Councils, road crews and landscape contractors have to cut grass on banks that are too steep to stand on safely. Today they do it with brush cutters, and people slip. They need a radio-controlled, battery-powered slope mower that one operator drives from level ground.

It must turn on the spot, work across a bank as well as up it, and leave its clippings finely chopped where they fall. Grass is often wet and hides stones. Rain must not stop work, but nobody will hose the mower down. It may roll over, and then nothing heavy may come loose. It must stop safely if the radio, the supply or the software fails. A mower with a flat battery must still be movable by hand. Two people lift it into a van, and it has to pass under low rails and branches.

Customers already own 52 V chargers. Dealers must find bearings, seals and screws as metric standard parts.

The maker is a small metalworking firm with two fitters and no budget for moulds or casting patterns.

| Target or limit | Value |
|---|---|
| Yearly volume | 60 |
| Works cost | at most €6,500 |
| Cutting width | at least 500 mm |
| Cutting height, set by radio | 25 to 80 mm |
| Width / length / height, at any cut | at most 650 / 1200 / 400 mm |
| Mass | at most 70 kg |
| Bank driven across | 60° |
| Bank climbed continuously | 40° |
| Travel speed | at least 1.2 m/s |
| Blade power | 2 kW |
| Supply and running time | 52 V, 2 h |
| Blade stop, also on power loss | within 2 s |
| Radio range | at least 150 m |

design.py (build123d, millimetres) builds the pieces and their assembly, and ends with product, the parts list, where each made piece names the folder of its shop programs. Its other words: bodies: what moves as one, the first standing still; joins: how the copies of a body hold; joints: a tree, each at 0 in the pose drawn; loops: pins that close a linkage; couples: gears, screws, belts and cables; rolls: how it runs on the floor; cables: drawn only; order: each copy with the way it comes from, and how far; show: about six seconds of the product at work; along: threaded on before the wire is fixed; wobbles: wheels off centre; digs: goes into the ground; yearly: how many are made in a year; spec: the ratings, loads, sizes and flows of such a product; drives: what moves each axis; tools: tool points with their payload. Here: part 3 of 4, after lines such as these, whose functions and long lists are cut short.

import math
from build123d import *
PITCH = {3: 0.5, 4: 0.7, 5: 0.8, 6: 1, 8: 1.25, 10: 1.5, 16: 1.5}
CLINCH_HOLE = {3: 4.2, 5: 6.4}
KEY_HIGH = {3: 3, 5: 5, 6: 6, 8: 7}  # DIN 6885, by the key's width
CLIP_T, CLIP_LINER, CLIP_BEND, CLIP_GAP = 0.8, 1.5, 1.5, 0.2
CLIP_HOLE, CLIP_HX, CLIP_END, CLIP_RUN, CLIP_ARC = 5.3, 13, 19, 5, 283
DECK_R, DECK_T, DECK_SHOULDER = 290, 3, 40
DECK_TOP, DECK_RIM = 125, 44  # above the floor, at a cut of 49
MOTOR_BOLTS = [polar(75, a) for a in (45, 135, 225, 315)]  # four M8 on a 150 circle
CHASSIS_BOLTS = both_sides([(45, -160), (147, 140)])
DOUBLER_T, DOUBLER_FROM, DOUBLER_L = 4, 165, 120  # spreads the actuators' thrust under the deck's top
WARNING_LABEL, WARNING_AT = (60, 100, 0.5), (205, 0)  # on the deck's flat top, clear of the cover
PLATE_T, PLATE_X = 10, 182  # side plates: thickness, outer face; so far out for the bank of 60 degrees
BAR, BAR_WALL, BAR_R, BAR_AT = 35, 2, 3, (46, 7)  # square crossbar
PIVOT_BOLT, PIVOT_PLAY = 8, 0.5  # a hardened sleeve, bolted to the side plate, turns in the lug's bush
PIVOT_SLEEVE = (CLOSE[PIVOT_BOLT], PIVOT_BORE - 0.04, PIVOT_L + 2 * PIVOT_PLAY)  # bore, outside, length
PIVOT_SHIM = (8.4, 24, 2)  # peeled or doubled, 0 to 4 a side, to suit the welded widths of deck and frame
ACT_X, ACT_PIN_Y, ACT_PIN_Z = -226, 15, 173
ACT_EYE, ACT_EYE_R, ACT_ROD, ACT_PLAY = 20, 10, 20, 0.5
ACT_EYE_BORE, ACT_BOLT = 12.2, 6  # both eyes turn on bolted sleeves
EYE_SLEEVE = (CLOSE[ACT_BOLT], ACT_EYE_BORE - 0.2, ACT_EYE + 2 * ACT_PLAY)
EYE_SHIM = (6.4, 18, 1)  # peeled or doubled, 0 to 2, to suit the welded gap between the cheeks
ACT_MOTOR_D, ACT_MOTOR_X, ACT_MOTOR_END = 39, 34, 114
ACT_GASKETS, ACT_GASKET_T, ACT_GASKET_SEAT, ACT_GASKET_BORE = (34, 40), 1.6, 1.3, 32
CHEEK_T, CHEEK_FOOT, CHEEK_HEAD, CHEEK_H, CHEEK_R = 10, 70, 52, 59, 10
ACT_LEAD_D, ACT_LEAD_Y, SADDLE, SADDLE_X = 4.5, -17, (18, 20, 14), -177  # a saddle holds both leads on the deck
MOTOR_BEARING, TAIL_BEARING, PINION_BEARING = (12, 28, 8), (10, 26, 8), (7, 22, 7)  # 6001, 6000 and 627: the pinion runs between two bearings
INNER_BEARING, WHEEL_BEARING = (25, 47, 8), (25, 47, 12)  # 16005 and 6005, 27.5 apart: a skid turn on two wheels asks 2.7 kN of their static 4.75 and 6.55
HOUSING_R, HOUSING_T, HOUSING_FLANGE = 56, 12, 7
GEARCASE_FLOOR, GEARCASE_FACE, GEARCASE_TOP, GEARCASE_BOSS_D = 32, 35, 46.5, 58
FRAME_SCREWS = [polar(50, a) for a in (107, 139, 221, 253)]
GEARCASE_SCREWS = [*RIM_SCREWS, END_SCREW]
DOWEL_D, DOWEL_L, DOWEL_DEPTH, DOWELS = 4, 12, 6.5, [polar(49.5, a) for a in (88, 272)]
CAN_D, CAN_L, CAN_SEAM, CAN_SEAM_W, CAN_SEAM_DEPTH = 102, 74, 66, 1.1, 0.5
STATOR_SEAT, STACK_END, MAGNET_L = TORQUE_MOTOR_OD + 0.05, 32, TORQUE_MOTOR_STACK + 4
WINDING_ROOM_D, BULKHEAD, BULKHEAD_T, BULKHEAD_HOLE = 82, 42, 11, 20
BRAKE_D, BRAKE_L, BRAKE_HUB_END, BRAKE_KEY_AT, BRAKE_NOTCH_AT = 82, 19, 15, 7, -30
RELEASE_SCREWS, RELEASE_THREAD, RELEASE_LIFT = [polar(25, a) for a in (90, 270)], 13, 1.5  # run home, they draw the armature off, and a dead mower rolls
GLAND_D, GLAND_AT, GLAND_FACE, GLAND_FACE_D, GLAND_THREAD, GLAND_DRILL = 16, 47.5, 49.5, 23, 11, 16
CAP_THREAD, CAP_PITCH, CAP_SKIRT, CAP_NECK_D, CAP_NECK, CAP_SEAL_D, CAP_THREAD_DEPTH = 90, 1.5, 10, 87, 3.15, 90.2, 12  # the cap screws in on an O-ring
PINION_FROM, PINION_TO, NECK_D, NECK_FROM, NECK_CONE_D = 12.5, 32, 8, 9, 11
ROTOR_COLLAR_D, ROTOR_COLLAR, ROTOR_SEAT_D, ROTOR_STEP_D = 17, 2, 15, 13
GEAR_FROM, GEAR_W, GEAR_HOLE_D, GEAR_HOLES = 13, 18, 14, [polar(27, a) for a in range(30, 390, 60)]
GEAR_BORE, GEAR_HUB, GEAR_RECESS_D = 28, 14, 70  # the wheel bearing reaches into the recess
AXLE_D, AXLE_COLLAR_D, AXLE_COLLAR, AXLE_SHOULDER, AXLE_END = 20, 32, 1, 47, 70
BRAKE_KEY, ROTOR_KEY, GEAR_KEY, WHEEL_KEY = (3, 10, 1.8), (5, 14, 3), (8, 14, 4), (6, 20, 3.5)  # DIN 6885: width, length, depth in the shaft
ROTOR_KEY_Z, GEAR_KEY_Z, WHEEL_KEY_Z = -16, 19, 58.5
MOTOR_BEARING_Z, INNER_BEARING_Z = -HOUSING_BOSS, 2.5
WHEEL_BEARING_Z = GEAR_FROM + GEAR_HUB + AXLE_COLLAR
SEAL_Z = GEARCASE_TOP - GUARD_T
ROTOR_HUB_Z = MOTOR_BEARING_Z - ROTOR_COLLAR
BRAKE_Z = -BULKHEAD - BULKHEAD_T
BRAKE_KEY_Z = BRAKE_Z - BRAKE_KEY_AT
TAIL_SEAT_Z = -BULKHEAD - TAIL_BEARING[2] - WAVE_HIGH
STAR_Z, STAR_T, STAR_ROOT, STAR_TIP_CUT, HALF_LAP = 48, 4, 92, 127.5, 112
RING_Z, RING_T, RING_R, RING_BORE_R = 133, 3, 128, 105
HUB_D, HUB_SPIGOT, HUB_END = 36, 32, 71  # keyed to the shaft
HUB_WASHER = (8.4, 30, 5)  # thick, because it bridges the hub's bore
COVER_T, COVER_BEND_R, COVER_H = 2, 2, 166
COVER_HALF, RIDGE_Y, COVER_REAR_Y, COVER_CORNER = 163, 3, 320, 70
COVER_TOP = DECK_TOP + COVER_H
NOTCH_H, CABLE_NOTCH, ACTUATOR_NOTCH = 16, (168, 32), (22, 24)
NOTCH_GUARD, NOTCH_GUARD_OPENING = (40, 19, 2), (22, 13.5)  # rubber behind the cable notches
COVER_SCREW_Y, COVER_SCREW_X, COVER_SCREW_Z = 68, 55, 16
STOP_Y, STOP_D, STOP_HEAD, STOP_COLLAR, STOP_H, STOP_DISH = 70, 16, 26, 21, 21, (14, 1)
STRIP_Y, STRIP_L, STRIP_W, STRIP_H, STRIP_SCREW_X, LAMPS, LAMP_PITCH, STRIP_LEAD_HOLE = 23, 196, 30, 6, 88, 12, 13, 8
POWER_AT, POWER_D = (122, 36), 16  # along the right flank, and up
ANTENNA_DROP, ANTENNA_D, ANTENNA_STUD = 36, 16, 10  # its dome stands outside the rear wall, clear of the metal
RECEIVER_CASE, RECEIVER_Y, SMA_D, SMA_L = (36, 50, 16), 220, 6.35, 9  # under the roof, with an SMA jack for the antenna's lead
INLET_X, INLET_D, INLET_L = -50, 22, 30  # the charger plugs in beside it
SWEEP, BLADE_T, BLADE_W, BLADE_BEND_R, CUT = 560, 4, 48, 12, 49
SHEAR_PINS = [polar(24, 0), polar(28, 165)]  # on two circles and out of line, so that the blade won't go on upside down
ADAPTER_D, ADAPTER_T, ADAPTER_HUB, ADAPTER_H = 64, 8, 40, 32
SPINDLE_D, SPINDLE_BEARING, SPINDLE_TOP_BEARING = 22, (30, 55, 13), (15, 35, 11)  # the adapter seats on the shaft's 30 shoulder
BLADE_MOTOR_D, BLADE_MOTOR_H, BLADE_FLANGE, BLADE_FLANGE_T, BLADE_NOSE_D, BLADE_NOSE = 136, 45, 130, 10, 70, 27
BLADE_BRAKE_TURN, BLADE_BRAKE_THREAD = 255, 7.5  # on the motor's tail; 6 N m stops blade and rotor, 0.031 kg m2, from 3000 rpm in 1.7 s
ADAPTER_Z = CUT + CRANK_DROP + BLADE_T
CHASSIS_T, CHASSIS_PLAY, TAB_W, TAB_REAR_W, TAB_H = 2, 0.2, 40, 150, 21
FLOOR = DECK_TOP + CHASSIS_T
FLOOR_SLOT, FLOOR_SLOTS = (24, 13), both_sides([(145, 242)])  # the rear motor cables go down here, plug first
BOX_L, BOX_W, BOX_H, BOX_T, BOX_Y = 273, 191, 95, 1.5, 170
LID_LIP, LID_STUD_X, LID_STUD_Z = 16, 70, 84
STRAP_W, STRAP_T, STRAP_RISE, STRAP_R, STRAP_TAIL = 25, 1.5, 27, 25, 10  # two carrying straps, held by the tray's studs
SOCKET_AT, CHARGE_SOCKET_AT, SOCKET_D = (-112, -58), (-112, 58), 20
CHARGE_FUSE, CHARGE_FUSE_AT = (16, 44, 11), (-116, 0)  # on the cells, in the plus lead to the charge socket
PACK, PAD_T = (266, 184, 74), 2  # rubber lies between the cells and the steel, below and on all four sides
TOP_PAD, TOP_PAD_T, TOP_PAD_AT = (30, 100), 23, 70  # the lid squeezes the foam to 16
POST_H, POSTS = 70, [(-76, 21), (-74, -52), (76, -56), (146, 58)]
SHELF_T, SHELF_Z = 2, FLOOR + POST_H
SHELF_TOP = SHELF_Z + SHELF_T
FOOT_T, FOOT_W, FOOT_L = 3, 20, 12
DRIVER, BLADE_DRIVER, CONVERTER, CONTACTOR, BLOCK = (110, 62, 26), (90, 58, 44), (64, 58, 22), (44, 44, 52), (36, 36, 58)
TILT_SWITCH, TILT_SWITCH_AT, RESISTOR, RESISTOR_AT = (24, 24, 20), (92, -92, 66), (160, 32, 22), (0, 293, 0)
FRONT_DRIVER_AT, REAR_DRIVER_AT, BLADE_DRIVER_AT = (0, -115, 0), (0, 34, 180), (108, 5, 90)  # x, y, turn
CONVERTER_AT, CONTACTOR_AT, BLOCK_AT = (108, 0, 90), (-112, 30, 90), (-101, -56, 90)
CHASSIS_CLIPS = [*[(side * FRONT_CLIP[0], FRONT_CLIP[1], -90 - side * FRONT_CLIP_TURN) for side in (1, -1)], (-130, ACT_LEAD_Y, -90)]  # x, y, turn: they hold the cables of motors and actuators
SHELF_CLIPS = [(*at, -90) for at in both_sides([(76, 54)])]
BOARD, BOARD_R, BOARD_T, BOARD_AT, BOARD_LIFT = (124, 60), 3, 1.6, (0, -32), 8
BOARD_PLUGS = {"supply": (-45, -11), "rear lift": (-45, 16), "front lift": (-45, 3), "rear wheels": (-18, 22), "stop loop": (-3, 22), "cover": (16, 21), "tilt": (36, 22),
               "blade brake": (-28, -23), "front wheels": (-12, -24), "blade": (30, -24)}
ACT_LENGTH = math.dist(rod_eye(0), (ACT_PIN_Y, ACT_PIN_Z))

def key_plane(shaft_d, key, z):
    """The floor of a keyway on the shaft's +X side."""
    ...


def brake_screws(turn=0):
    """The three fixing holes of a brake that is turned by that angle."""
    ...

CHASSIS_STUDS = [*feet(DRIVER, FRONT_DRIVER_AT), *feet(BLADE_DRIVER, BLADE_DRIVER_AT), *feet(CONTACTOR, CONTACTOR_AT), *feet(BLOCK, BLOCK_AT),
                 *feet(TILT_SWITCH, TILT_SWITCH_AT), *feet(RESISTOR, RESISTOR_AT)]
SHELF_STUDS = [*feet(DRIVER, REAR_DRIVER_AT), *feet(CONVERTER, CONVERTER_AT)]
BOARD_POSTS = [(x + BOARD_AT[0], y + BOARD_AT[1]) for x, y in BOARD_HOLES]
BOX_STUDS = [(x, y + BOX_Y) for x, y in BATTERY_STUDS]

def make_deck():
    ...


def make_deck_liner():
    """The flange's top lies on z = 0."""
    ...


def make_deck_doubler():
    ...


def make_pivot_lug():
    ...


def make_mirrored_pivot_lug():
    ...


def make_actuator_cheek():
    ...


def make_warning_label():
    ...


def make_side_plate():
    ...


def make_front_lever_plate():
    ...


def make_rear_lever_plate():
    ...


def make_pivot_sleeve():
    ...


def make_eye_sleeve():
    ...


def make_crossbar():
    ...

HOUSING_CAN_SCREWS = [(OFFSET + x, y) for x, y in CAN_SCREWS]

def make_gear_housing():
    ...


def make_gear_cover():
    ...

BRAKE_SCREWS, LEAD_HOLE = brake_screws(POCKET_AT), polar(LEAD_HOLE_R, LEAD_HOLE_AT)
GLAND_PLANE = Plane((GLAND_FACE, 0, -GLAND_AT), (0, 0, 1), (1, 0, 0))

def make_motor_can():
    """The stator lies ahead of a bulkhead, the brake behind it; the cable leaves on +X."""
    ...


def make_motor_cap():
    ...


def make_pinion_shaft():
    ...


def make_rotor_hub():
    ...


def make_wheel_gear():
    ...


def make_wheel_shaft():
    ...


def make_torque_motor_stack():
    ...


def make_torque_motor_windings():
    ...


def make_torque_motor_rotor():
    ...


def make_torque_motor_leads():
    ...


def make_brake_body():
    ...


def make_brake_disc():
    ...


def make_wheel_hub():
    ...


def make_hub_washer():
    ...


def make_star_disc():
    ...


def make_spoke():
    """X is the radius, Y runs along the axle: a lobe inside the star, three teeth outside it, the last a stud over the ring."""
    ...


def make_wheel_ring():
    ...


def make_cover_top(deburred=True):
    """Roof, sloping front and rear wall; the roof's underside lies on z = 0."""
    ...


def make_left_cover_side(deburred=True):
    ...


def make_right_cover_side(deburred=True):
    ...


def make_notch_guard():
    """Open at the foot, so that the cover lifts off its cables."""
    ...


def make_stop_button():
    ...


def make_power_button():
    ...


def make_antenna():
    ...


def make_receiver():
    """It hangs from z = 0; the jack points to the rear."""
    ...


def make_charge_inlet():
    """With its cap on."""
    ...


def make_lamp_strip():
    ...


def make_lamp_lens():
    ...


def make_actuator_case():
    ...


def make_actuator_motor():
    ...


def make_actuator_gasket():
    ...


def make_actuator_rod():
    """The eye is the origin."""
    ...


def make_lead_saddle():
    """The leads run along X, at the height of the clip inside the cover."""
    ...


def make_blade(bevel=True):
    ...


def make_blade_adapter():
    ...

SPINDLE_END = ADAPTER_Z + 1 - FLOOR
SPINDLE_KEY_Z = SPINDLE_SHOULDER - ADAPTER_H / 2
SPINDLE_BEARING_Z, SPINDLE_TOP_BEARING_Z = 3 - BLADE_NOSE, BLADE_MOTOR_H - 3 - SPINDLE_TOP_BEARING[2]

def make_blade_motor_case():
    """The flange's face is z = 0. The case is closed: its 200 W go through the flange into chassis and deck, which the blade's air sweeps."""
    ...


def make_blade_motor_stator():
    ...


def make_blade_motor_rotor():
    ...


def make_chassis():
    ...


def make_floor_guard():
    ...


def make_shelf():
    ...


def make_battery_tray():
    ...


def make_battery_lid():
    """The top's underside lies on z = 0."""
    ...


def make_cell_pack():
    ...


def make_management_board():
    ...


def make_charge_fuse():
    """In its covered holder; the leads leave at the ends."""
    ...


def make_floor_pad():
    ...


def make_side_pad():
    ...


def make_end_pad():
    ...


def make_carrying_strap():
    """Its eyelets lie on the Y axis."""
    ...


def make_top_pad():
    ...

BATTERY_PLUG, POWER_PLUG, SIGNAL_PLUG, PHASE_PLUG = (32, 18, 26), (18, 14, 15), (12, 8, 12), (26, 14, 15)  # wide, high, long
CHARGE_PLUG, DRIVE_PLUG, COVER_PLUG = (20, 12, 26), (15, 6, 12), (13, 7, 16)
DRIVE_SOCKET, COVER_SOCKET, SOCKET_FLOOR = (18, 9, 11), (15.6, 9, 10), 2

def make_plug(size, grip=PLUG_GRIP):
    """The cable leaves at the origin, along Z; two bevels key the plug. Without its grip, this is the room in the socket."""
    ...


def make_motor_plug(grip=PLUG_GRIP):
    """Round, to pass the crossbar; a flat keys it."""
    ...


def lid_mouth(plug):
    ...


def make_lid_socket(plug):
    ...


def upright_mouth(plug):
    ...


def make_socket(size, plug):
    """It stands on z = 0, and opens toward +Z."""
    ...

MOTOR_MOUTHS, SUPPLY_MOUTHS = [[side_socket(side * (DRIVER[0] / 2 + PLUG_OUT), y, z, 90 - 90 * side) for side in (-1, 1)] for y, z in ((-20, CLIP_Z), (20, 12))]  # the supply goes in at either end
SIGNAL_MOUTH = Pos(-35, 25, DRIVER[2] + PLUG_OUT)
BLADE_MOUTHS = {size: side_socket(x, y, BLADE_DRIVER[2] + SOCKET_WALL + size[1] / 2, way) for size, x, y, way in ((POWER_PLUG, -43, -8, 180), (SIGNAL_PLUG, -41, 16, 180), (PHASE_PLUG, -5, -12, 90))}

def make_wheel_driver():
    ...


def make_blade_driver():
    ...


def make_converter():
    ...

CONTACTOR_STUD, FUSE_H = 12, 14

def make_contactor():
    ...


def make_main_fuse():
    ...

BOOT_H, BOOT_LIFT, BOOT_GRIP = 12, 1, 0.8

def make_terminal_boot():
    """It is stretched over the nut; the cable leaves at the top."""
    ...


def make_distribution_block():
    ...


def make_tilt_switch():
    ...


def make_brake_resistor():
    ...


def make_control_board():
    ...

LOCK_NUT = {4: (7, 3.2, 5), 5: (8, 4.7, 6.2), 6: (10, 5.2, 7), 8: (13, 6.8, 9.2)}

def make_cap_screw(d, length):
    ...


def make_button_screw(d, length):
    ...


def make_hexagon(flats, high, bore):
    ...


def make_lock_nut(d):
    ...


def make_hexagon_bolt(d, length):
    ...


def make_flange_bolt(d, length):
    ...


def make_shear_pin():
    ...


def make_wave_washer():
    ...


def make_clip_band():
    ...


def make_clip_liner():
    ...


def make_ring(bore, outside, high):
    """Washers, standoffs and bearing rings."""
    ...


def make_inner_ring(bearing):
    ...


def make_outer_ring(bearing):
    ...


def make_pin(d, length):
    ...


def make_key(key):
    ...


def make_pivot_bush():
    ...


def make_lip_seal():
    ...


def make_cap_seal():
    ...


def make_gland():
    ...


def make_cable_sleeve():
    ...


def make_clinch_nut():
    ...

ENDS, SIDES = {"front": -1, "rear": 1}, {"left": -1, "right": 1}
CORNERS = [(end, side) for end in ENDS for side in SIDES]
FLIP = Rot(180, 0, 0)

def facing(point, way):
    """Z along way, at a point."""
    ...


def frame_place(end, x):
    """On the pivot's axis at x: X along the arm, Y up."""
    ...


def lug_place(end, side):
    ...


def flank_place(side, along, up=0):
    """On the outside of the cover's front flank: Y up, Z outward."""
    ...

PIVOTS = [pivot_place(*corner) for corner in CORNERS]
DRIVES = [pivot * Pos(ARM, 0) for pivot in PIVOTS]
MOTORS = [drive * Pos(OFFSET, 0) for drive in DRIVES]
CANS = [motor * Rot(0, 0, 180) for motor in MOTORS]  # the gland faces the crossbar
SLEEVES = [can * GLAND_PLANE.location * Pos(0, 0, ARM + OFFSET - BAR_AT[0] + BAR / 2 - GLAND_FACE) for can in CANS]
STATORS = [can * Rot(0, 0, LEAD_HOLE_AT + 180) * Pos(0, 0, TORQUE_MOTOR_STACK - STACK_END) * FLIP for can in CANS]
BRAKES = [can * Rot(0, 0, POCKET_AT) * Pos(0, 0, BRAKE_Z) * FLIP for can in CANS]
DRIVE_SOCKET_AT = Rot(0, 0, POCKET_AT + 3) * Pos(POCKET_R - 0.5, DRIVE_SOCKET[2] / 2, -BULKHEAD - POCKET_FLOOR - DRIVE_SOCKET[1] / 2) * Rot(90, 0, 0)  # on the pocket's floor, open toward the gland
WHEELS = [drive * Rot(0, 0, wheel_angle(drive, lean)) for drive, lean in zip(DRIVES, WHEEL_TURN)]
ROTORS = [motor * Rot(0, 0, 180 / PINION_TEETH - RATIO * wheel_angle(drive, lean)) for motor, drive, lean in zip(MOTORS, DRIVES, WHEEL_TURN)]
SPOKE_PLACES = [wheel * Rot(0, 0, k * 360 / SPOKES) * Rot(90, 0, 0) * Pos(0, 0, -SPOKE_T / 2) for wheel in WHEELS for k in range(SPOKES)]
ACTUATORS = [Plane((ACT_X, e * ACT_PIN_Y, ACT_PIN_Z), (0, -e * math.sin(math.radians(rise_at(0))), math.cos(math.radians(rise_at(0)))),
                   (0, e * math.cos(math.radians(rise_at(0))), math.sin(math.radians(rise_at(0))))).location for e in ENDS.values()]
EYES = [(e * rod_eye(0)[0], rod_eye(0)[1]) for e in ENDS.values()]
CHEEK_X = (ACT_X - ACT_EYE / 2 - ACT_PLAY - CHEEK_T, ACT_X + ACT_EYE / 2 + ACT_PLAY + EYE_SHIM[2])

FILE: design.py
TAB_OUTSIDE = ACT_X - ACT_ROD / 2 - ACT_PLAY - PLATE_T
ROD_WASHER_X = ACT_X + ACT_ROD / 2 + ACT_PLAY
BASE_EYES = [(e * ACT_PIN_Y, ACT_PIN_Z) for e in ENDS.values()]
BOX = Pos(0, BOX_Y, FLOOR)
PACK_Z = BOX_T + PAD_T
LID_STUDS = [BOX * facing((x, y * (BOX_W / 2 - BOX_T), LID_STUD_Z), (0, y, 0)) for y in (-1, 1) for x in (-LID_STUD_X, LID_STUD_X)]
SOCKET, CHARGE_SOCKET = [BOX * Pos(*at, BOX_H) for at in (SOCKET_AT, CHARGE_SOCKET_AT)]
CHARGE_FUSE_PLACE = BOX * Pos(*CHARGE_FUSE_AT, PACK_Z + PACK[2])
SIDE_PADS = [BOX * Plane((0, s * PACK[1] / 2, PACK_Z + PACK[2] / 2), (1, 0, 0), (0, s, 0)).location for s in (-1, 1)]
END_PADS = [BOX * Plane((s * PACK[0] / 2, 0, PACK_Z + PACK[2] / 2), (0, 1, 0), (s, 0, 0)).location for s in (-1, 1)]
COVER_SCREWS = [*[facing((s * COVER_HALF, COVER_SCREW_Y, DECK_TOP + COVER_SCREW_Z), (s, 0, 0)) for s in (-1, 1)], *[facing((s * COVER_SCREW_X, COVER_REAR_Y, DECK_TOP + COVER_SCREW_Z), (0, 1, 0)) for s in (-1, 1)]]
TAB_NUTS = [place * Pos(0, 0, -COVER_T - CHASSIS_T - play) * FLIP for place, play in zip(COVER_SCREWS, (CHASSIS_PLAY, CHASSIS_PLAY, 0, 0))]
POWER_BUTTON = flank_place("right", *POWER_AT)
NOTCHES = [("left", CABLE_NOTCH[0]), ("right", CABLE_NOTCH[0]), ("left", ACTUATOR_NOTCH[0])]
GUARDS = [flank_place(*notch) * Pos(0, 0, -COVER_T - NOTCH_GUARD[2]) for notch in NOTCHES]
STOP_BUTTON = Pos(0, STOP_Y, COVER_TOP)
ANTENNA, INLET = [facing((x, COVER_REAR_Y, COVER_TOP - ANTENNA_DROP), (0, 1, 0)) for x in (0, INLET_X)]
RECEIVER = Pos(0, RECEIVER_Y, COVER_TOP - COVER_T)
LOOM_CLIP = Pos(STRIP_SCREW_X - CLIP_HX, STRIP_Y, COVER_TOP - COVER_T) * FLIP  # under the lamp strip's right nut
CLIP_EARS = 2 * CLIP_T + CLIP_GAP
BOARD_Z = SHELF_Z + BOARD_LIFT
COVER_SOCKET_AT = Pos(*BOARD_AT, BOARD_Z + BOARD_T) * Pos(*BOARD_PLUGS["cover"])
BLADE_BRAKE_AT = Pos(0, 0, FLOOR + BLADE_MOTOR_H)


def standing(at, z):
    return Pos(at[0], at[1], z) * Rot(0, 0, at[2])


FRONT_DRIVER, REAR_DRIVER, BLADE_DRIVER_PLACE = standing(FRONT_DRIVER_AT, FLOOR), standing(REAR_DRIVER_AT, SHELF_TOP), standing(BLADE_DRIVER_AT, FLOOR)
MOTOR_PLUGS = [(f"Wheel driver-{n + 1}", place * mouth) for n, place in enumerate((FRONT_DRIVER, REAR_DRIVER)) for mouth in MOTOR_MOUTHS]
POWER_PLUGS = [("Wheel driver-1", FRONT_DRIVER * SUPPLY_MOUTHS[0]), ("Wheel driver-2", REAR_DRIVER * SUPPLY_MOUTHS[0]), ("Blade driver-1", BLADE_DRIVER_PLACE * BLADE_MOUTHS[POWER_PLUG])]
SIGNAL_PLUGS = [("Wheel driver-1", FRONT_DRIVER * SIGNAL_MOUTH), ("Wheel driver-2", REAR_DRIVER * SIGNAL_MOUTH), ("Blade driver-1", BLADE_DRIVER_PLACE * BLADE_MOUTHS[SIGNAL_PLUG])]
PHASE_PLUG_AT = BLADE_DRIVER_PLACE * BLADE_MOUTHS[PHASE_PLUG]
FUSE, TERMINAL = [standing(CONTACTOR_AT, FLOOR) * Pos(side * CONTACTOR_STUD, 0, CONTACTOR[2]) for side in (1, -1)]
TERMINAL_NUTS = [FUSE * Pos(0, 0, FUSE_H), TERMINAL]
CLIPS = [standing(at, z) for places, z in ((CHASSIS_CLIPS, FLOOR), (SHELF_CLIPS, SHELF_TOP)) for at in places]

if __name__ == "__main__":
    lug, mirrored_lug, cheek, side_plate, crossbar = make_pivot_lug(), make_mirrored_pivot_lug(), make_actuator_cheek(), make_side_plate(), make_crossbar()
    bush, pivot_sleeve, pivot_washer, eye_sleeve, eye_washer = make_pivot_bush(), make_pivot_sleeve(), make_ring(8.4, 24, 2), make_eye_sleeve(), make_ring(6.4, 18, 1.6)
    housing, gear_cover, can, cap, cap_seal, gland = make_gear_housing(), make_gear_cover(), make_motor_can(), make_motor_cap(), make_cap_seal(), make_gland()
    stack, windings, hall_board, magnets, brake, brake_disc = make_torque_motor_stack(), make_torque_motor_windings(), make_torque_motor_leads(), make_torque_motor_rotor(), make_brake_body(), make_brake_disc()
    pinion_shaft, rotor_hub, gear, wheel_shaft, seal = make_pinion_shaft(), make_rotor_hub(), make_wheel_gear(), make_wheel_shaft(), make_lip_seal()
    inner = {b: make_inner_ring(b) for b in (MOTOR_BEARING, TAIL_BEARING, PINION_BEARING, INNER_BEARING, WHEEL_BEARING)}
    outer = {b: make_outer_ring(b) for b in inner}
    brake_key, rotor_key, gear_key, hub_key = [make_key(key) for key in (BRAKE_KEY, ROTOR_KEY, GEAR_KEY, WHEEL_KEY)]
    dowel, shear_pin, wave_washer, clip_band, clip_liner, guard = make_pin(DOWEL_D + 0.01, DOWEL_L), make_shear_pin(), make_wave_washer(), make_clip_band(), make_clip_liner(), make_notch_guard()
    hub, star, spoke, ring, hub_washer = make_wheel_hub(), make_star_disc(), make_spoke(), make_wheel_ring(), make_hub_washer()
    actuator, actuator_motor, gasket, rod = make_actuator_case(), make_actuator_motor(), make_actuator_gasket(), make_actuator_rod()
    cap_screw = {size: make_cap_screw(*size) for size in ((3, 6), (4, 12), (4, 16), (4, 25), (4, 30), (5, 10), (8, 20))}
    tail_screw = make_flange_bolt(5, 10)
    button_screw = {size: make_button_screw(*size) for size in ((4, 16), (5, 8), (6, 16), (6, 20), (6, 45), (6, 55), (8, 16), (8, 45))}
    nut = {d: make_lock_nut(d) for d in LOCK_NUT}
    stud = {size: make_pin(*size) for size in ((4, 12), (5, 10), (5, 12), (6, 15))}
    washer, panel_nut, clinch_nut, standoff, post = make_ring(8.4, 16, 1.6), make_hexagon(19, 4, 16), make_clinch_nut(), make_ring(3, CLINCH_HOLE[3], BOARD_LIFT), make_hexagon(8, POST_H, 5)
    driver, top_pad, cable_sleeve, motor_plug, power_plug, signal_plug = make_wheel_driver(), make_top_pad(), make_cable_sleeve(), make_motor_plug(), make_plug(POWER_PLUG), make_plug(SIGNAL_PLUG)
    pivot_shim, eye_shim, floor_guard, side_pad, end_pad, strap = make_ring(*PIVOT_SHIM), make_ring(*EYE_SHIM), make_floor_guard(), make_side_pad(), make_end_pad(), make_carrying_strap()
    drive_socket, drive_plug, boot, socket_nut = make_socket(DRIVE_SOCKET, DRIVE_PLUG), make_plug(DRIVE_PLUG), make_terminal_boot(), make_hexagon(24, 4, SOCKET_D)
    assembly = Compound(children=[
        Pos(0, 0, DECK_TOP) * make_deck(),  # Deck-1
        Pos(0, 0, DECK_TOP - DECK_T) * make_deck_liner(),  # Deck liner-1
        Pos(0, 0, DECK_TOP - DECK_T - DOUBLER_T) * make_deck_doubler(),  # Deck doubler-1
        *[lug_place(*CORNERS[k]) * lug for k in (0, 3)],  # Pivot lug
        *[lug_place(*CORNERS[k]) * mirrored_lug for k in (1, 2)],  # Mirrored pivot lug
        *[Pos(x, 0, DECK_TOP) * Plane.YZ.location * cheek for x in CHEEK_X],  # Actuator cheek
        *[lug_place(*corner) * FLIP * bush for corner in CORNERS],  # Pivot bush
        frame_place("front", PLATE_T - PLATE_X) * make_front_lever_plate(),  # Front lever plate-1
        frame_place("rear", PLATE_T - PLATE_X) * make_rear_lever_plate(),  # Rear lever plate-1
        *[frame_place(end, PLATE_X - PLATE_T * (end == "rear")) * side_plate for end in ENDS],  # Side plate
        *[frame_place(end, 0) * Pos(*BAR_AT) * crossbar for end in ENDS],  # Crossbar
        *[place * cable_sleeve for place in SLEEVES],  # Cable sleeve
        *[pivot * pivot_shim for pivot in PIVOTS],  # Pivot shim
        *[pivot * Pos(0, 0, PIVOT_SHIM[2]) * pivot_sleeve for pivot in PIVOTS],  # Pivot sleeve
        *[pivot * Pos(0, 0, PIVOT_SHIM[2] + PIVOT_SLEEVE[2]) * pivot_washer for pivot in PIVOTS],  # Pivot washer
        *[pivot * Pos(0, 0, PIVOT_SHIM[2] + PIVOT_SLEEVE[2] + 2) * button_screw[PIVOT_BOLT, 45] for pivot in PIVOTS],  # Pivot screw
        *[pivot * Pos(0, 0, -PLATE_T) * FLIP * nut[PIVOT_BOLT] for pivot in PIVOTS],  # Pivot nut
        *[drive * housing for drive in DRIVES],  # Gear housing
        *[drive * gear_cover for drive in DRIVES],  # Gear cover
        *[place * can for place in CANS],  # Motor can
        *[place * Pos(0, 0, -CAN_L) * FLIP * cap for place in CANS],  # Motor cap
        *[place * Pos(0, 0, CAP_NECK / 2 - CAN_L) * cap_seal for place in CANS],  # Cap seal
        *[place * GLAND_PLANE.location * gland for place in CANS],  # Motor gland
        *[place * stack for place in STATORS],  # Stator stack
        *[place * windings for place in STATORS],  # Stator windings
        *[place * hall_board for place in STATORS],  # Hall board
        *[place * DRIVE_SOCKET_AT * drive_socket for place in CANS],  # Drive socket

        *[place * DRIVE_SOCKET_AT * upright_mouth(DRIVE_PLUG) * drive_plug for place in CANS],  # Drive plug
        *[place * brake for place in BRAKES],  # Brake body
        *[place * Pos(*at, BRAKE_L + RELEASE_LIFT) * cap_screw[4, 12] for place in BRAKES for at in RELEASE_SCREWS],  # Release screw
        *[rotor * Pos(0, 0, BRAKE_Z) * FLIP * brake_disc for rotor in ROTORS],  # Brake disc
        *[rotor * pinion_shaft for rotor in ROTORS],  # Pinion shaft
        *[rotor * Pos(0, 0, ROTOR_HUB_Z) * rotor_hub for rotor in ROTORS],  # Rotor hub
        *[rotor * Pos(0, 0, -STACK_END) * magnets for rotor in ROTORS],  # Magnet ring
        *[rotor * key_plane(TAIL_BEARING[0], BRAKE_KEY, BRAKE_KEY_Z).location * brake_key for rotor in ROTORS],  # Brake key
        *[rotor * key_plane(ROTOR_SEAT_D, ROTOR_KEY, ROTOR_KEY_Z).location * rotor_key for rotor in ROTORS],  # Rotor key
        *[motor * Pos(0, 0, TAIL_SEAT_Z) * wave_washer for motor in MOTORS],  # Wave washer
        *[motor * Pos(0, 0, MOTOR_BEARING_Z) * inner[MOTOR_BEARING] for motor in MOTORS],  # Motor bearing inner ring
        *[motor * Pos(0, 0, MOTOR_BEARING_Z) * outer[MOTOR_BEARING] for motor in MOTORS],  # Motor bearing outer ring
        *[motor * Pos(0, 0, -BULKHEAD - TAIL_BEARING[2]) * inner[TAIL_BEARING] for motor in MOTORS],  # Tail bearing inner ring
        *[motor * Pos(0, 0, -BULKHEAD - TAIL_BEARING[2]) * outer[TAIL_BEARING] for motor in MOTORS],  # Tail bearing outer ring
        *[motor * Pos(0, 0, PINION_TO) * inner[PINION_BEARING] for motor in MOTORS],  # Pinion bearing inner ring
        *[motor * Pos(0, 0, PINION_TO) * outer[PINION_BEARING] for motor in MOTORS],  # Pinion bearing outer ring
        *[drive * Pos(0, 0, INNER_BEARING_Z) * inner[INNER_BEARING] for drive in DRIVES],  # Gear bearing inner ring
        *[drive * Pos(0, 0, INNER_BEARING_Z) * outer[INNER_BEARING] for drive in DRIVES],  # Gear bearing outer ring
        *[drive * Pos(0, 0, WHEEL_BEARING_Z) * inner[WHEEL_BEARING] for drive in DRIVES],  # Wheel bearing inner ring
        *[drive * Pos(0, 0, WHEEL_BEARING_Z) * outer[WHEEL_BEARING] for drive in DRIVES],  # Wheel bearing outer ring
        *[drive * Pos(0, 0, SEAL_Z) * FLIP * seal for drive in DRIVES],  # Shaft seal
        *[wheel * wheel_shaft for wheel in WHEELS],  # Wheel shaft
        *[wheel * Pos(0, 0, GEAR_FROM) * gear for wheel in WHEELS],  # Wheel gear
        *[wheel * key_plane(GEAR_BORE, GEAR_KEY, GEAR_KEY_Z).location * gear_key for wheel in WHEELS],  # Gear key
        *[wheel * key_plane(AXLE_D, WHEEL_KEY, WHEEL_KEY_Z).location * hub_key for wheel in WHEELS],  # Hub key
        *[drive * Pos(*at, HOUSING_T - DOWEL_DEPTH) * dowel for drive in DRIVES for at in DOWELS],  # Dowel
        *[drive * Pos(*at, HOUSING_FLANGE) * cap_screw[4, 16] for drive in DRIVES for at in HOUSING_CAN_SCREWS],  # Can screw
        *[drive * Pos(*at, GEARCASE_FACE) * cap_screw[4, 30] for drive in DRIVES for at in GEARCASE_SCREWS],  # Gear cover screw
        *[place * Pos(*at, BRAKE_Z - BRAKE_L) * FLIP * cap_screw[4, 25] for place in CANS for at in BRAKE_SCREWS],  # Brake screw
        *[drive * Pos(*at, -PLATE_T) * FLIP * button_screw[6, 20] for drive in DRIVES for at in FRAME_SCREWS],  # Frame screw
        *[wheel * hub for wheel in WHEELS],  # Wheel hub
        *[wheel * Pos(0, 0, STAR_Z) * star for wheel in WHEELS],  # Star disc
        *[place * spoke for place in SPOKE_PLACES],  # Spoke
        *[wheel * Pos(0, 0, RING_Z) * ring for wheel in WHEELS],  # Wheel ring
        *[wheel * Pos(0, 0, HUB_END) * hub_washer for wheel in WHEELS],  # Hub washer
        *[wheel * Pos(0, 0, HUB_END + HUB_WASHER[2]) * cap_screw[8, 20] for wheel in WHEELS],  # Hub screw
        *[place * actuator for place in ACTUATORS],  # Actuator case
        *[place * Pos(ACT_MOTOR_X, 0) * actuator_motor for place in ACTUATORS],  # Actuator motor
        *[place * Pos(ACT_MOTOR_X, 0, z) * gasket for place in ACTUATORS for z in ACT_GASKETS],  # Actuator gasket
        *[place * Pos(0, 0, ACT_LENGTH) * rod for place in ACTUATORS],  # Actuator rod
        *[facing((ACT_X - EYE_SLEEVE[2] / 2, *eye), (1, 0, 0)) * eye_sleeve for eye in BASE_EYES + EYES],  # Eye sleeve
        *[facing((CHEEK_X[1], *eye), (-1, 0, 0)) * eye_shim for eye in BASE_EYES],  # Eye shim
        *[facing((CHEEK_X[0], *eye), (-1, 0, 0)) * button_screw[ACT_BOLT, 55] for eye in BASE_EYES],  # Base pin
        *[facing((CHEEK_X[1] + CHEEK_T, *eye), (1, 0, 0)) * nut[ACT_BOLT] for eye in BASE_EYES],  # Base pin nut
        *[facing((TAB_OUTSIDE, *eye), (-1, 0, 0)) * button_screw[ACT_BOLT, 45] for eye in EYES],  # Rod pin
        *[facing((ROD_WASHER_X, *eye), (1, 0, 0)) * eye_washer for eye in EYES],  # Rod pin washer
        *[facing((ROD_WASHER_X + 1.6, *eye), (1, 0, 0)) * nut[ACT_BOLT] for eye in EYES],  # Rod pin nut
        Pos(SADDLE_X, ACT_LEAD_Y, DECK_TOP) * make_lead_saddle(),  # Lead saddle-1
        Pos(*WARNING_AT, DECK_TOP) * make_warning_label(),  # Warning label-1
        Pos(0, 0, DECK_TOP) * make_chassis(),  # Chassis-1
        *[Pos(*at, FLOOR) * floor_guard for at in FLOOR_SLOTS],  # Floor guard
        *[place * clinch_nut for place in TAB_NUTS],  # Tab nut
        *[Pos(*at, DECK_TOP) * stud[4, 12] for at in CHASSIS_STUDS],  # Chassis stud
        *[Pos(*at, DECK_TOP) * stud[5, 10] for at in POSTS],  # Post stud
        *[Pos(*at, DECK_TOP) * stud[6, 15] for at in BOX_STUDS],  # Battery stud
        *[Pos(*at, DECK_TOP - DECK_T) * FLIP * button_screw[6, 16] for at in CHASSIS_BOLTS],  # Chassis screw
        *[Pos(*at, FLOOR) * nut[6] for at in CHASSIS_BOLTS],  # Chassis nut
        Pos(0, 0, FLOOR) * make_blade_motor_case(),  # Blade motor case-1
        Pos(0, 0, FLOOR) * make_blade_motor_stator(),  # Blade motor stator-1
        Pos(0, 0, FLOOR) * make_blade_motor_rotor(),  # Blade motor rotor-1
        Pos(0, 0, FLOOR + SPINDLE_BEARING_Z) * make_ring(*SPINDLE_BEARING),  # Blade motor bearing-1
        Pos(0, 0, FLOOR + SPINDLE_TOP_BEARING_Z) * make_ring(*SPINDLE_TOP_BEARING),  # Blade motor top bearing-1
        *[Pos(*at, DECK_TOP - DECK_T) * FLIP * washer for at in MOTOR_BOLTS],  # Blade motor washer
        *[Pos(*at, DECK_TOP - DECK_T - 1.6) * FLIP * button_screw[8, 16] for at in MOTOR_BOLTS],  # Blade motor screw
        BLADE_BRAKE_AT * Rot(0, 0, BLADE_BRAKE_TURN) * brake,  # Blade brake body-1
        BLADE_BRAKE_AT * brake_disc,  # Blade brake disc-1
        BLADE_BRAKE_AT * key_plane(TAIL_BEARING[0], BRAKE_KEY, BRAKE_KEY_AT).location * brake_key,  # Blade brake key-1
        *[BLADE_BRAKE_AT * Pos(*at, BRAKE_L) * cap_screw[4, 25] for at in brake_screws(BLADE_BRAKE_TURN)],  # Blade brake screw
        Pos(0, 0, FLOOR) * key_plane(SPINDLE_D, WHEEL_KEY, SPINDLE_KEY_Z).location * hub_key,  # Blade key-1
        Pos(0, 0, ADAPTER_Z) * make_blade_adapter(),  # Blade adapter-1
        *[Pos(*at, ADAPTER_Z + ADAPTER_T) * shear_pin for at in SHEAR_PINS],  # Shear pin
        Pos(0, 0, ADAPTER_Z - BLADE_T) * make_blade(),  # Blade-1
        Pos(0, 0, ADAPTER_Z - BLADE_T) * FLIP * make_ring(10.5, 30, 2.5),  # Blade washer-1
        Pos(0, 0, ADAPTER_Z - BLADE_T - 2.5) * FLIP * make_hexagon_bolt(10, 25),  # Blade bolt-1
        *[place * driver for place in (FRONT_DRIVER, REAR_DRIVER)],  # Wheel driver
        BLADE_DRIVER_PLACE * make_blade_driver(),  # Blade driver-1
        standing(CONTACTOR_AT, FLOOR) * make_contactor(),  # Contactor-1
        FUSE * make_main_fuse(),  # Main fuse-1
        *[place * nut[8] for place in TERMINAL_NUTS],  # Terminal nut
        *[place * Pos(0, 0, BOOT_LIFT) * boot for place in TERMINAL_NUTS],  # Terminal boot
        standing(TILT_SWITCH_AT, FLOOR) * make_tilt_switch(),  # Tilt switch-1
        standing(RESISTOR_AT, FLOOR) * make_brake_resistor(),  # Brake resistor-1
        standing(BLOCK_AT, FLOOR) * make_distribution_block(),  # Distribution block-1
        standing(CONVERTER_AT, SHELF_TOP) * make_converter(),  # Converter-1
        *[Pos(*at, z + FOOT_T) * nut[4] for places, z in ((CHASSIS_STUDS, FLOOR), (SHELF_STUDS, SHELF_TOP)) for at in places],  # Unit nut
        *[Pos(*at, FLOOR) * post for at in POSTS],  # Shelf post
        Pos(0, 0, SHELF_Z) * make_shelf(),  # Shelf-1
        *[Pos(*at, SHELF_Z) * stud[4, 12] for at in SHELF_STUDS],  # Shelf stud
        *[Pos(*at, SHELF_TOP) * cap_screw[5, 10] for at in POSTS],  # Shelf screw
        *[Pos(*at, SHELF_Z) * standoff for at in BOARD_POSTS],  # Board standoff
        Pos(*BOARD_AT, BOARD_Z) * make_control_board(),  # Control board-1
        COVER_SOCKET_AT * make_socket(COVER_SOCKET, COVER_PLUG),  # Cover socket-1
        COVER_SOCKET_AT * upright_mouth(COVER_PLUG) * make_plug(COVER_PLUG),  # Cover plug-1
        *[Pos(*at, BOARD_Z + BOARD_T) * cap_screw[3, 6] for at in BOARD_POSTS],  # Board screw
        *[place * Pos(CLIP_HX, 0, -CHASSIS_T) * stud[5, 12] for place in CLIPS],  # Clip stud
        *[place * clip_band for place in (*CLIPS, LOOM_CLIP)],  # Clip band
        *[place * clip_liner for place in (*CLIPS, LOOM_CLIP)],  # Clip liner
        *[place * Pos(CLIP_HX, 0, CLIP_EARS) * nut[5] for place in CLIPS],  # Clip nut
        BOX * make_battery_tray(),  # Battery tray-1
        *[place * stud[4, 12] for place in LID_STUDS],  # Lid stud
        BOX * Pos(0, 0, BOX_T) * make_floor_pad(),  # Floor pad-1
        *[place * side_pad for place in SIDE_PADS],  # Side pad
        *[place * end_pad for place in END_PADS],  # End pad
        BOX * Pos(0, 0, PACK_Z) * make_cell_pack(),  # Cell pack-1
        BOX * Pos(0, 0, PACK_Z + PACK[2]) * make_management_board(),  # Management board-1
        CHARGE_FUSE_PLACE * make_charge_fuse(),  # Charge fuse-1
        *[BOX * Pos(s * TOP_PAD_AT, 0, BOX_H - BOX_T - TOP_PAD_T) * top_pad for s in (-1, 1)],  # Top pad
        BOX * Pos(0, 0, BOX_H - BOX_T) * make_battery_lid(),  # Battery lid-1
        *[BOX * Pos(s * LID_STUD_X, 0, LID_STUD_Z) * strap for s in (-1, 1)],  # Carrying strap
        *[place * Pos(0, 0, 2 * BOX_T + STRAP_T) * nut[4] for place in LID_STUDS],  # Lid nut
        SOCKET * make_lid_socket(BATTERY_PLUG),  # Battery socket-1
        SOCKET * Pos(0, 0, -BOX_T) * FLIP * socket_nut,  # Battery socket nut-1
        SOCKET * lid_mouth(BATTERY_PLUG) * make_plug(BATTERY_PLUG),  # Battery plug-1
        CHARGE_SOCKET * make_lid_socket(CHARGE_PLUG),  # Charge socket-1
        CHARGE_SOCKET * Pos(0, 0, -BOX_T) * FLIP * socket_nut,  # Charge socket nut-1
        CHARGE_SOCKET * lid_mouth(CHARGE_PLUG) * make_plug(CHARGE_PLUG),  # Charge plug-1
        *[place * motor_plug for _, place in MOTOR_PLUGS],  # Motor plug
        *[place * power_plug for _, place in POWER_PLUGS],  # Power plug
        *[place * signal_plug for _, place in SIGNAL_PLUGS],  # Signal plug
        PHASE_PLUG_AT * make_plug(PHASE_PLUG),  # Phase plug-1
        *[Pos(*at, FLOOR + 2 * BOX_T) * nut[6] for at in BOX_STUDS],  # Battery nut
        Pos(0, 0, COVER_TOP - COVER_T) * make_cover_top(),  # Cover top-1
        Plane((-COVER_HALF, 0, DECK_TOP), (0, 1, 0), (1, 0, 0)).location * make_left_cover_side(),  # Left cover side-1
        Plane((COVER_HALF, 0, DECK_TOP), (0, -1, 0), (-1, 0, 0)).location * make_right_cover_side(),  # Right cover side-1
        *[place * guard for place in GUARDS],  # Notch guard
        *[place * button_screw[5, 8] for place in COVER_SCREWS[:2]],  # Cover screw
        *[place * tail_screw for place in COVER_SCREWS[2:]],  # Tail screw
        STOP_BUTTON * make_stop_button(),  # Stop button-1
        POWER_BUTTON * make_power_button(),  # Power button-1
        ANTENNA * make_antenna(),  # Antenna-1
        RECEIVER * make_receiver(),  # Receiver-1
        *[place * Pos(0, 0, -COVER_T) * FLIP * panel_nut for place in (STOP_BUTTON, POWER_BUTTON, ANTENNA)],  # Panel nut
        INLET * make_charge_inlet(),  # Charge inlet-1
        INLET * Pos(0, 0, -COVER_T) * FLIP * make_hexagon(27, 4, INLET_D),  # Charge inlet nut-1
        Pos(0, STRIP_Y, COVER_TOP) * make_lamp_strip(),  # Lamp strip-1
        Pos(0, STRIP_Y, COVER_TOP + STRIP_H) * make_lamp_lens(),  # Lamp lens-1
        *[Pos(s * STRIP_SCREW_X, STRIP_Y, COVER_TOP + STRIP_H - 2) * button_screw[4, 16] for s in (-1, 1)],  # Strip screw
        *[Pos(s * STRIP_SCREW_X, STRIP_Y, COVER_TOP - COVER_T - under) * FLIP * nut[4] for s, under in ((-1, 0), (1, CLIP_EARS))],  # Strip nut
    ])


# ---------------------------------------------------------------- the product
WHITE, BLACK = "#e9e9e9 paint", "#2b2b2d paint"
ALUMINIUM, MACHINED, STEEL, FRAME_STEEL = "aluminium 5052-H32", "aluminium 6061-T6", "mild steel S235", "structural steel S355"
WHEEL_MOTOR = "frameless brushless motor kit, stator 85 x 23, bore 51, 2.4 N m, Hall sensors, leads gathered at one place"
BRAKE = "slim spring-applied holding brake 6 N m, 24 V 18 W, bore 10, 82 x 19, tapped for release screws"  # the four hold three times the pull of a 70 degree bank
BLADE_BRAKE = "slim spring-applied stopping brake 6 N m, 3 kJ a stop, 24 V 18 W, bore 10, 82 x 19"  # the blade brings 1.55 kJ
ACTUATOR = "electric linear actuator 24 V 2.5 A, 1000 N, 10 mm/s, stroke 150, eyes 12.2, self-locking, limit switches and Hall feedback, IP66"
BLADE_MOTOR = "flat brushless mower motor 48 V 2000 W, 3000 rpm, 6.4 N m, Hall sensors, thermistor, sealed bearings, tail shaft 10, closed case IP65"
BATTERY = "lithium-ion pack 52 V 40 Ah, 14S8P of 21700 cells, with 150 A protection board, 20 A charge port and thermistors"
LAMP_STRIP = "LED charge gauge strip with sealing base, 12 lamps, 5 V 1 W, IP67"
P_CLIP = "P-clip 9 mm, band 12 wide, rubber-lined steel, M5"
BATTERY_SOCKET = "two-pole battery panel socket 175 A with its nut"
CHARGE_PANEL_SOCKET = "two-pole charge panel socket 20 A with its nut"
CHARGE_INLET = "charge inlet 22 mm, 60 V 20 A, keyed, with cap, nut, and a contact that the charger's plug opens, IP67"


def made(name, material, finish, **more):
    return {name: {"folder": name.lower().replace(" ", "_"), "material": material, "finish": finish, **more}}


def bought(name, material, finish, grams, *threads):
    return {"bought": name, "material": material, "finish": finish, "grams": grams, **({"threads": list(threads)} if threads else {})}


def thread(male, d, start, end, at=(0, 0), pitch=None):
    return {"male": male, "d": d, "pitch": pitch or PITCH[d], "from": [*at, start], "to": [*at, end]}


def standard(name, finish="stainless steel"):
    return {"bought": name, "finish": finish}


def key_piece(key, grams):
    return bought(f"parallel key DIN6885 A {key[0]} x {KEY_HIGH[key[0]]} x {key[1]}, steel C45", "steel C45", "bright steel", grams)


def each(name, k, count=1):
    """The copies of a piece that belong to the k-th corner or end."""
    return [f"{name}-{k * count + n + 1}" for n in range(count)]


def own(k, *names):
    return [copy for name in names for copy in (each(name, k) if isinstance(name, str) else each(name[0], k, name[1]))]


def xyz(vector):
    return [round(v, 4) + 0.0 for v in vector]


def put(copies, way=None, travel=40):
    copies = [copies] if isinstance(copies, str) else copies
    return {"put": copies, **({"from": xyz(way), "travel": travel} if way is not None else {})}


def z_of(place):
    return Plane(place).z_dir


# Pivot, eye and blade bolts are class 10.9, and every screw that has no lock nut is set with medium thread lock; the list gives sizes only
# The motor caps and their O-rings are greased instead, so that a pin spanner opens them
PIECES = {
    **made("Deck", ALUMINIUM, WHITE), **made("Pivot lug", ALUMINIUM, WHITE), **made("Mirrored pivot lug", ALUMINIUM, WHITE), **made("Actuator cheek", ALUMINIUM, WHITE),
    **made("Front lever plate", FRAME_STEEL, WHITE), **made("Rear lever plate", FRAME_STEEL, WHITE), **made("Side plate", FRAME_STEEL, WHITE), **made("Crossbar", STEEL, WHITE),
    **made("Gear housing", MACHINED, "aluminium"), **made("Gear cover", MACHINED, "#1e1e20 anodised aluminium"),
    **made("Motor can", MACHINED, "aluminium", threads=[thread(False, CAP_THREAD, CAP_NECK - CAN_L, CAP_THREAD_DEPTH - CAN_L, pitch=CAP_PITCH)]),
    **made("Motor cap", MACHINED, "#3a3a3c anodised aluminium", threads=[thread(True, CAP_THREAD, -CAP_SKIRT, -CAP_NECK, pitch=CAP_PITCH)]),
    **made("Pinion shaft", "case-hardening steel 16MnCr5", "steel"), **made("Wheel gear", "case-hardening steel 16MnCr5", "steel"),
    **made("Rotor hub", MACHINED, "aluminium"), **made("Wheel shaft", "alloy steel 42CrMo4", "steel"),
    **made("Wheel hub", STEEL, BLACK), **made("Star disc", STEEL, BLACK), **made("Spoke", STEEL, BLACK), **made("Wheel ring", STEEL, BLACK),
    **made("Blade", "wear steel 450 HB", BLACK), **made("Blade adapter", "steel C45", "zinc steel"),
    **made("Chassis", STEEL, "zinc steel"), **made("Shelf", ALUMINIUM, "aluminium"), **made("Control board", "FR4", "green"),
    **made("Battery tray", "stainless steel 304", "stainless steel"), **made("Battery lid", "stainless steel 304", "stainless steel"),
    **made("Floor pad", "rubber EPDM", "black rubber"), **made("Top pad", "foam", "dark grey foam"),
    **made("Cover top", ALUMINIUM, WHITE), **made("Left cover side", ALUMINIUM, WHITE), **made("Right cover side", ALUMINIUM, WHITE),
    **made("Deck doubler", ALUMINIUM, WHITE), **made("Notch guard", "rubber EPDM", "black rubber"), **made("Hub washer", FRAME_STEEL, "dark grey steel"),
    **made("Pivot sleeve", "stainless steel 420", "stainless steel"), **made("Eye sleeve", "stainless steel 420", "stainless steel"),
    **made("Deck liner", ALUMINIUM, WHITE), **made("Side pad", "rubber EPDM", "black rubber"), **made("End pad", "rubber EPDM", "black rubber"), **made("Floor guard", "rubber EPDM", "black rubber"),
    "Stator stack": bought(WHEEL_MOTOR, "laminated silicon steel", "steel", 290.6), "Stator windings": bought(WHEEL_MOTOR, "copper, potted", "copper", 170),
    "Hall board": bought(WHEEL_MOTOR, "glass-epoxy board", "green", 3.5), "Magnet ring": bought(WHEEL_MOTOR, "steel ring with neodymium magnets", "nickel", 191.2),
    "Brake body": bought(BRAKE, "steel", "zinc steel", 600, *[thread(False, 4, BRAKE_L, BRAKE_L - RELEASE_THREAD, at) for at in RELEASE_SCREWS]),
    "Brake disc": bought(BRAKE, "steel hub, disc with linings", "dark grey", 40), "Release screw": standard("ISO4762 M4x12"),
    "Blade brake body": bought(BLADE_BRAKE, "steel", "zinc steel", 600), "Blade brake disc": bought(BLADE_BRAKE, "steel hub, disc with linings", "dark grey", 40),
    "Blade brake screw": standard("ISO4762 M4x25"), "Blade brake key": key_piece(BRAKE_KEY, 0.7),
    "Drive socket": bought("flat keyed motor socket, three poles 25 A and seven signal pins", "PA6 V0", "yellow plastic", 2),
    "Drive plug": bought("flat keyed latching motor plug, three poles 25 A and seven signal pins", "PA6 V0", "yellow plastic", 2),
    **{f"{name} bearing {ring} ring": bought("sealed ball bearing {}-2RS, {} x {} x {}".format(number, *sizes), "bearing steel", "steel", round(grams * share))
       for name, number, sizes, grams in (("Motor", 6001, MOTOR_BEARING, 22), ("Tail", 6000, TAIL_BEARING, 19), ("Pinion", 627, PINION_BEARING, 12), ("Gear", 16005, INNER_BEARING, 60), ("Wheel", 6005, WHEEL_BEARING, 80))
       for ring, share in (("inner", 0.3), ("outer", 0.7))},
    "Shaft seal": bought("rotary shaft seal 25 x 40 x 5, type AS, nbr", "rubber", "black rubber", 8.5),
    "Cap seal": standard("ORING 87x2", "black rubber"), "Cable sleeve": bought("slit cable bushing with collar, for a 13 hole, bore 9.5, 36 long", "rubber EPDM", "black rubber", 2),
    "Motor gland": bought("short cable gland M16 x 1.5, for 7 to 9.5, IP68", "brass", "blackened steel", 14, thread(True, GLAND_D, 0, -8)),
    "Brake key": key_piece(BRAKE_KEY, 0.7), "Rotor key": key_piece(ROTOR_KEY, 2.5), "Gear key": key_piece(GEAR_KEY, 5.4), "Hub key": key_piece(WHEEL_KEY, 5.3), "Blade key": key_piece(WHEEL_KEY, 5.3),
    "Dowel": standard("ISO2338 4x12", "steel"), "Shear pin": bought("slotted spring pin ISO 8752 3 x 12, heavy duty, 6.32 kN", "spring steel", "blackened steel", 0.4),
    "Wave washer": {**bought("wave spring washer for bearing 6000, 25.6 x 21.4 x 0.3, 40 N", "spring steel", "bright steel", 0.4), "flexible": True},
    "Can screw": standard("ISO4762 M4x16"), "Gear cover screw": standard("ISO4762 M4x30"), "Brake screw": standard("ISO4762 M4x25"), "Frame screw": standard("ISO7380 M6x20", "dark grey steel"),
    "Hub screw": standard("ISO4762 M8x20", "dark grey steel"),
    "Pivot bush": bought("flanged sintered bush 14 x 20 x 14, flange 26 x 3", "sintered bronze SINT-A50, oil-soaked", "bronze", 19.1),
    "Pivot screw": standard("ISO7380 M8x45", "dark grey steel"), "Pivot nut": standard("ISO7040 M8", "dark grey steel"),
    "Pivot washer": bought("large or penny washer ISO7093 M8, 24 x 2, zinc steel", "mild steel", "dark grey steel", 6.2),
    "Pivot shim": bought("laminated peel shim 8.4 x 24 x 2, layers of 0.1", "stainless steel 304", "stainless steel", 6.3),
    "Eye shim": bought("laminated peel shim 6.4 x 18 x 1, layers of 0.1", "stainless steel 304", "stainless steel", 1.8),
    "Lead saddle": bought("self-adhesive cable saddle 18 x 20, for two leads of 4.5", "PA6", "white plastic", 4),
    "Warning label": bought("self-adhesive warning label 60 x 100, weatherproof, printed: stop by radio and draw the key before lifting or reaching under", "PC", "yellow plastic", 3.6),
    "Actuator case": bought(ACTUATOR, "aluminium and zinc", "#1c1c1e paint", 480), "Actuator motor": bought(ACTUATOR, "steel", "#1c1c1e paint", 290),
    "Actuator gasket": bought(ACTUATOR, "silicone", "#d8503c rubber", 0.3), "Actuator rod": bought(ACTUATOR, "aluminium tube", "#1c1c1e paint", 200),
    "Base pin": standard("ISO7380 M6x55", "dark grey steel"), "Base pin nut": standard("ISO7040 M6"),
    "Rod pin": standard("ISO7380 M6x45", "dark grey steel"), "Rod pin nut": standard("ISO7040 M6", "dark grey steel"),
    "Rod pin washer": bought("large or penny washer ISO7093 M6, 18 x 1.6, zinc steel", "mild steel", "zinc steel", 2.8),
    "Tab nut": standard("CLINCH M5"), "Chassis stud": standard("STUD M4x12"), "Post stud": standard("STUD M5x10"), "Battery stud": standard("STUD M6x15"),
    "Chassis screw": standard("ISO7380 M6x16"), "Chassis nut": standard("ISO7040 M6"),
    "Blade motor case": bought(BLADE_MOTOR, "aluminium", "aluminium", 900, *[thread(False, 8, 0, BLADE_FLANGE_T, at) for at in MOTOR_BOLTS],
                               *[thread(False, 4, BLADE_MOTOR_H, BLADE_MOTOR_H - BLADE_BRAKE_THREAD, at) for at in brake_screws(BLADE_BRAKE_TURN)]),
    "Blade motor stator": bought(BLADE_MOTOR, "silicon steel and copper", "copper", 1350),
    "Blade motor rotor": bought(BLADE_MOTOR, "steel with neodymium magnets", "steel", 1400, thread(False, 10, SPINDLE_END, SPINDLE_END + 28)),
    "Blade motor bearing": bought(BLADE_MOTOR, "bearing steel", "steel", 128), "Blade motor top bearing": bought(BLADE_MOTOR, "bearing steel", "steel", 45),
    "Blade motor washer": standard("ISO7089 M8"), "Blade motor screw": standard("ISO7380 M8x16"),
    "Blade washer": bought("large or penny washer ISO7093 M10, 30 x 2.5, zinc steel", "mild steel", "zinc steel", 12.2), "Blade bolt": standard("ISO4017 M10x25", "zinc steel"),
    "Wheel driver": bought("two-channel brushless motor controller 100 V, 2 x 30 A, Hall inputs, enable input, brake outputs, potted", "aluminium", "dark grey paint", 320),
    "Blade driver": bought("brushless motor controller 100 V 80 A with electric braking and a brake chopper set to 60 V, potted", "aluminium", "aluminium", 460),
    "Brake resistor": bought("brake resistor 4.7 ohm, 200 W, 800 W for 20 s, aluminium case with thermal switch, IP65", "aluminium", "aluminium", 260),
    "Tilt switch": bought("damped tilt switch, opens beyond 75 degrees in any direction, 60 V 1 A, potted", "PBT-GF30 V0", "black plastic", 25),
    "Converter": bought("DC converter 36 to 100 V in, 24 V 8 A out, fused, potted", "aluminium", "aluminium", 150),
    "Contactor": bought("sealed DC contactor 150 A with precharge, coil 36 to 72 V 2 W", "PBT-GF30 V0", "black plastic", 190,
                        *[thread(True, 8, CONTACTOR[2] + z, CONTACTOR[2] + z + 10, (x, 0)) for x, z in ((CONTACTOR_STUD, FUSE_H), (-CONTACTOR_STUD, 0))]),

    "Main fuse": bought("terminal fuse 150 A 80 V DC with a 1 A control tap", "ceramic", "yellow plastic", 20), "Terminal nut": standard("ISO7040 M8"),
    "Terminal boot": bought("insulating boot for an M8 terminal, cable 9", "rubber EPDM", "red rubber", 3),
    "Distribution block": bought("two-pole distribution block 160 A with branch fuses 80 A, 2 x 50 A and 10 A, 80 V DC", "PA6 V0", "grey plastic", 130), "Unit nut": standard("ISO10511 M4"),
    "Shelf post": bought("hexagon standoff M5 x 70, female", "brass", "nickel", 21, thread(False, 5, 0, 14), thread(False, 5, POST_H, POST_H - 14)),
    "Shelf stud": standard("STUD M4x12"), "Shelf screw": standard("ISO4762 M5x10"), "Board standoff": standard("STANDOFF M3x8"), "Board screw": standard("ISO4762 M3x6"),
    "Cell pack": bought(BATTERY, "lithium-ion cells in holders", "#2f62b5 plastic", 8300), "Management board": bought(BATTERY, "aluminium and glass-epoxy", "aluminium", 220),
    "Charge fuse": bought("covered fuse holder with a bolt-down fuse 30 A 70 V DC, breaks 2.5 kA", "PA6 V0", "black plastic", 12),
    "Clip stud": standard("STUD M5x12"), "Clip nut": standard("ISO7040 M5"), "Clip band": bought(P_CLIP, "zinc steel", "zinc steel", 5.2), "Clip liner": bought(P_CLIP, "rubber", "black rubber", 1),
    "Carrying strap": {**bought("carrying strap, webbing 25 wide with two eyelets, 30 kg", "fabric", "black fabric", 15), "flexible": True},
    "Lid stud": standard("STUD M4x12"), "Lid nut": standard("ISO10511 M4"), "Battery nut": standard("ISO7040 M6"),
    "Battery socket": bought(BATTERY_SOCKET, "PC V0", "grey plastic", 45, thread(True, SOCKET_D, 0, -7, pitch=1.5)),
    "Battery socket nut": bought(BATTERY_SOCKET, "PA6", "black plastic", 2, thread(False, SOCKET_D, 0, 4, pitch=1.5)),
    "Battery plug": bought("two-pole battery plug 175 A, keyed and latching", "PC V0", "red plastic", 35),
    "Charge socket": bought(CHARGE_PANEL_SOCKET, "PC V0", "grey plastic", 20, thread(True, SOCKET_D, 0, -7, pitch=1.5)),
    "Charge socket nut": bought(CHARGE_PANEL_SOCKET, "PA6", "black plastic", 2, thread(False, SOCKET_D, 0, 4, pitch=1.5)),
    "Charge plug": bought("two-pole charge plug 20 A, keyed and latching", "PC V0", "blue plastic", 10),
    "Charge inlet": bought(CHARGE_INLET, "PA6 V0", "black plastic", 25, thread(True, INLET_D, 0, -10, pitch=1)),
    "Charge inlet nut": bought(CHARGE_INLET, "PA6", "black plastic", 2, thread(False, INLET_D, 0, 4, pitch=1)),
    "Cover socket": bought("upright board socket, eight poles, pitch 3", "PA6 V0", "black plastic", 1.5), "Cover plug": bought("keyed latching plug, eight poles, pitch 3", "PA6 V0", "black plastic", 2),
    "Motor plug": bought("keyed latching motor plug, three poles 25 A and seven signal pins, IP66", "PA6 V0", "black plastic", 6),
    "Power plug": bought("keyed latching power plug, two poles 80 A", "PA6 V0", "yellow plastic", 6), "Signal plug": bought("keyed latching signal plug, four poles", "PA6 V0", "white plastic", 1),
    "Phase plug": bought("keyed latching motor plug, three poles 80 A and five signal pins", "PA6 V0", "yellow plastic", 12), "Cover screw": standard("ISO7380 M5x8"),
    "Tail screw": bought("hex flange bolt M5 x 10, A2-70, DIN 6921", "stainless steel 304", "stainless steel", 4.2, thread(True, 5, -1.6, -10)),  # a spanner reaches it from above, between the cover and the crossbar
    "Stop button": bought("emergency stop button 16 mm, 26 mm head, twist release, 1 NC 3 A, IP65", "aluminium", "#c81e1e paint", 28, thread(True, STOP_D, 0, -10, pitch=1)),
    "Power button": bought("key switch 16 mm under a rubber cap, key comes out when off, 60 V 3 A, IP67", "PA6", "black rubber", 14, thread(True, POWER_D, 0, -10, pitch=1)),
    "Receiver": bought("radio control receiver 2.4 GHz, 36 to 72 V, SMA jack for an outside antenna, with a 1 A stop relay that opens on the transmitter's stop or loss of signal", "ASA", "black plastic", 30),
    "Antenna": bought("outside dome antenna 2.4 GHz, panel stud M16 x 1, coaxial lead with SMA plug, IP67", "ASA", "black plastic", 15, thread(True, ANTENNA_D, 0, -ANTENNA_STUD, pitch=1)),
    "Panel nut": bought("panel nut M16 x 1", "brass", "nickel", 4, thread(False, 16, 0, 4, pitch=1)),
    "Lamp strip": bought(LAMP_STRIP, "aluminium", "#1c1c1e paint", 60), "Lamp lens": bought(LAMP_STRIP, "PC", "#9a9894 plastic", 10),
    "Strip screw": standard("ISO7380 M4x16", "dark grey steel"), "Strip nut": standard("ISO10511 M4"),
}

LUGS = ["Pivot lug-1", "Mirrored pivot lug-1", "Mirrored pivot lug-2", "Pivot lug-2"]
PLATES = ["Front lever plate-1", "Side plate-1", "Rear lever plate-1", "Side plate-2"]
BLADE_MOTOR_PARTS = own(0, "Blade motor case", "Blade motor stator", "Blade motor rotor", "Blade motor bearing", "Blade motor top bearing")
PLUGGED = [(f"{name}-{k + 1}", *entry) for name, entries in (("Motor plug", MOTOR_PLUGS), ("Power plug", POWER_PLUGS), ("Signal plug", SIGNAL_PLUGS), ("Phase plug", [("Blade driver-1", PHASE_PLUG_AT)])) for k, entry in enumerate(entries)]
CLIP_PARTS = {name: each(name, 0, len(CLIPS)) for name in ("Clip stud", "Clip band", "Clip liner", "Clip nut")}  # three on the chassis, two on the shelf; a sixth holds the cover's loom
ABOVE, BELOW, LEFT, RIGHT = Vector(0, 0, 1), Vector(0, 0, -1), Vector(-1, 0, 0), Vector(1, 0, 0)
bodies, joints, loops, couples, drives = {"deck": []}, [], [], [], []
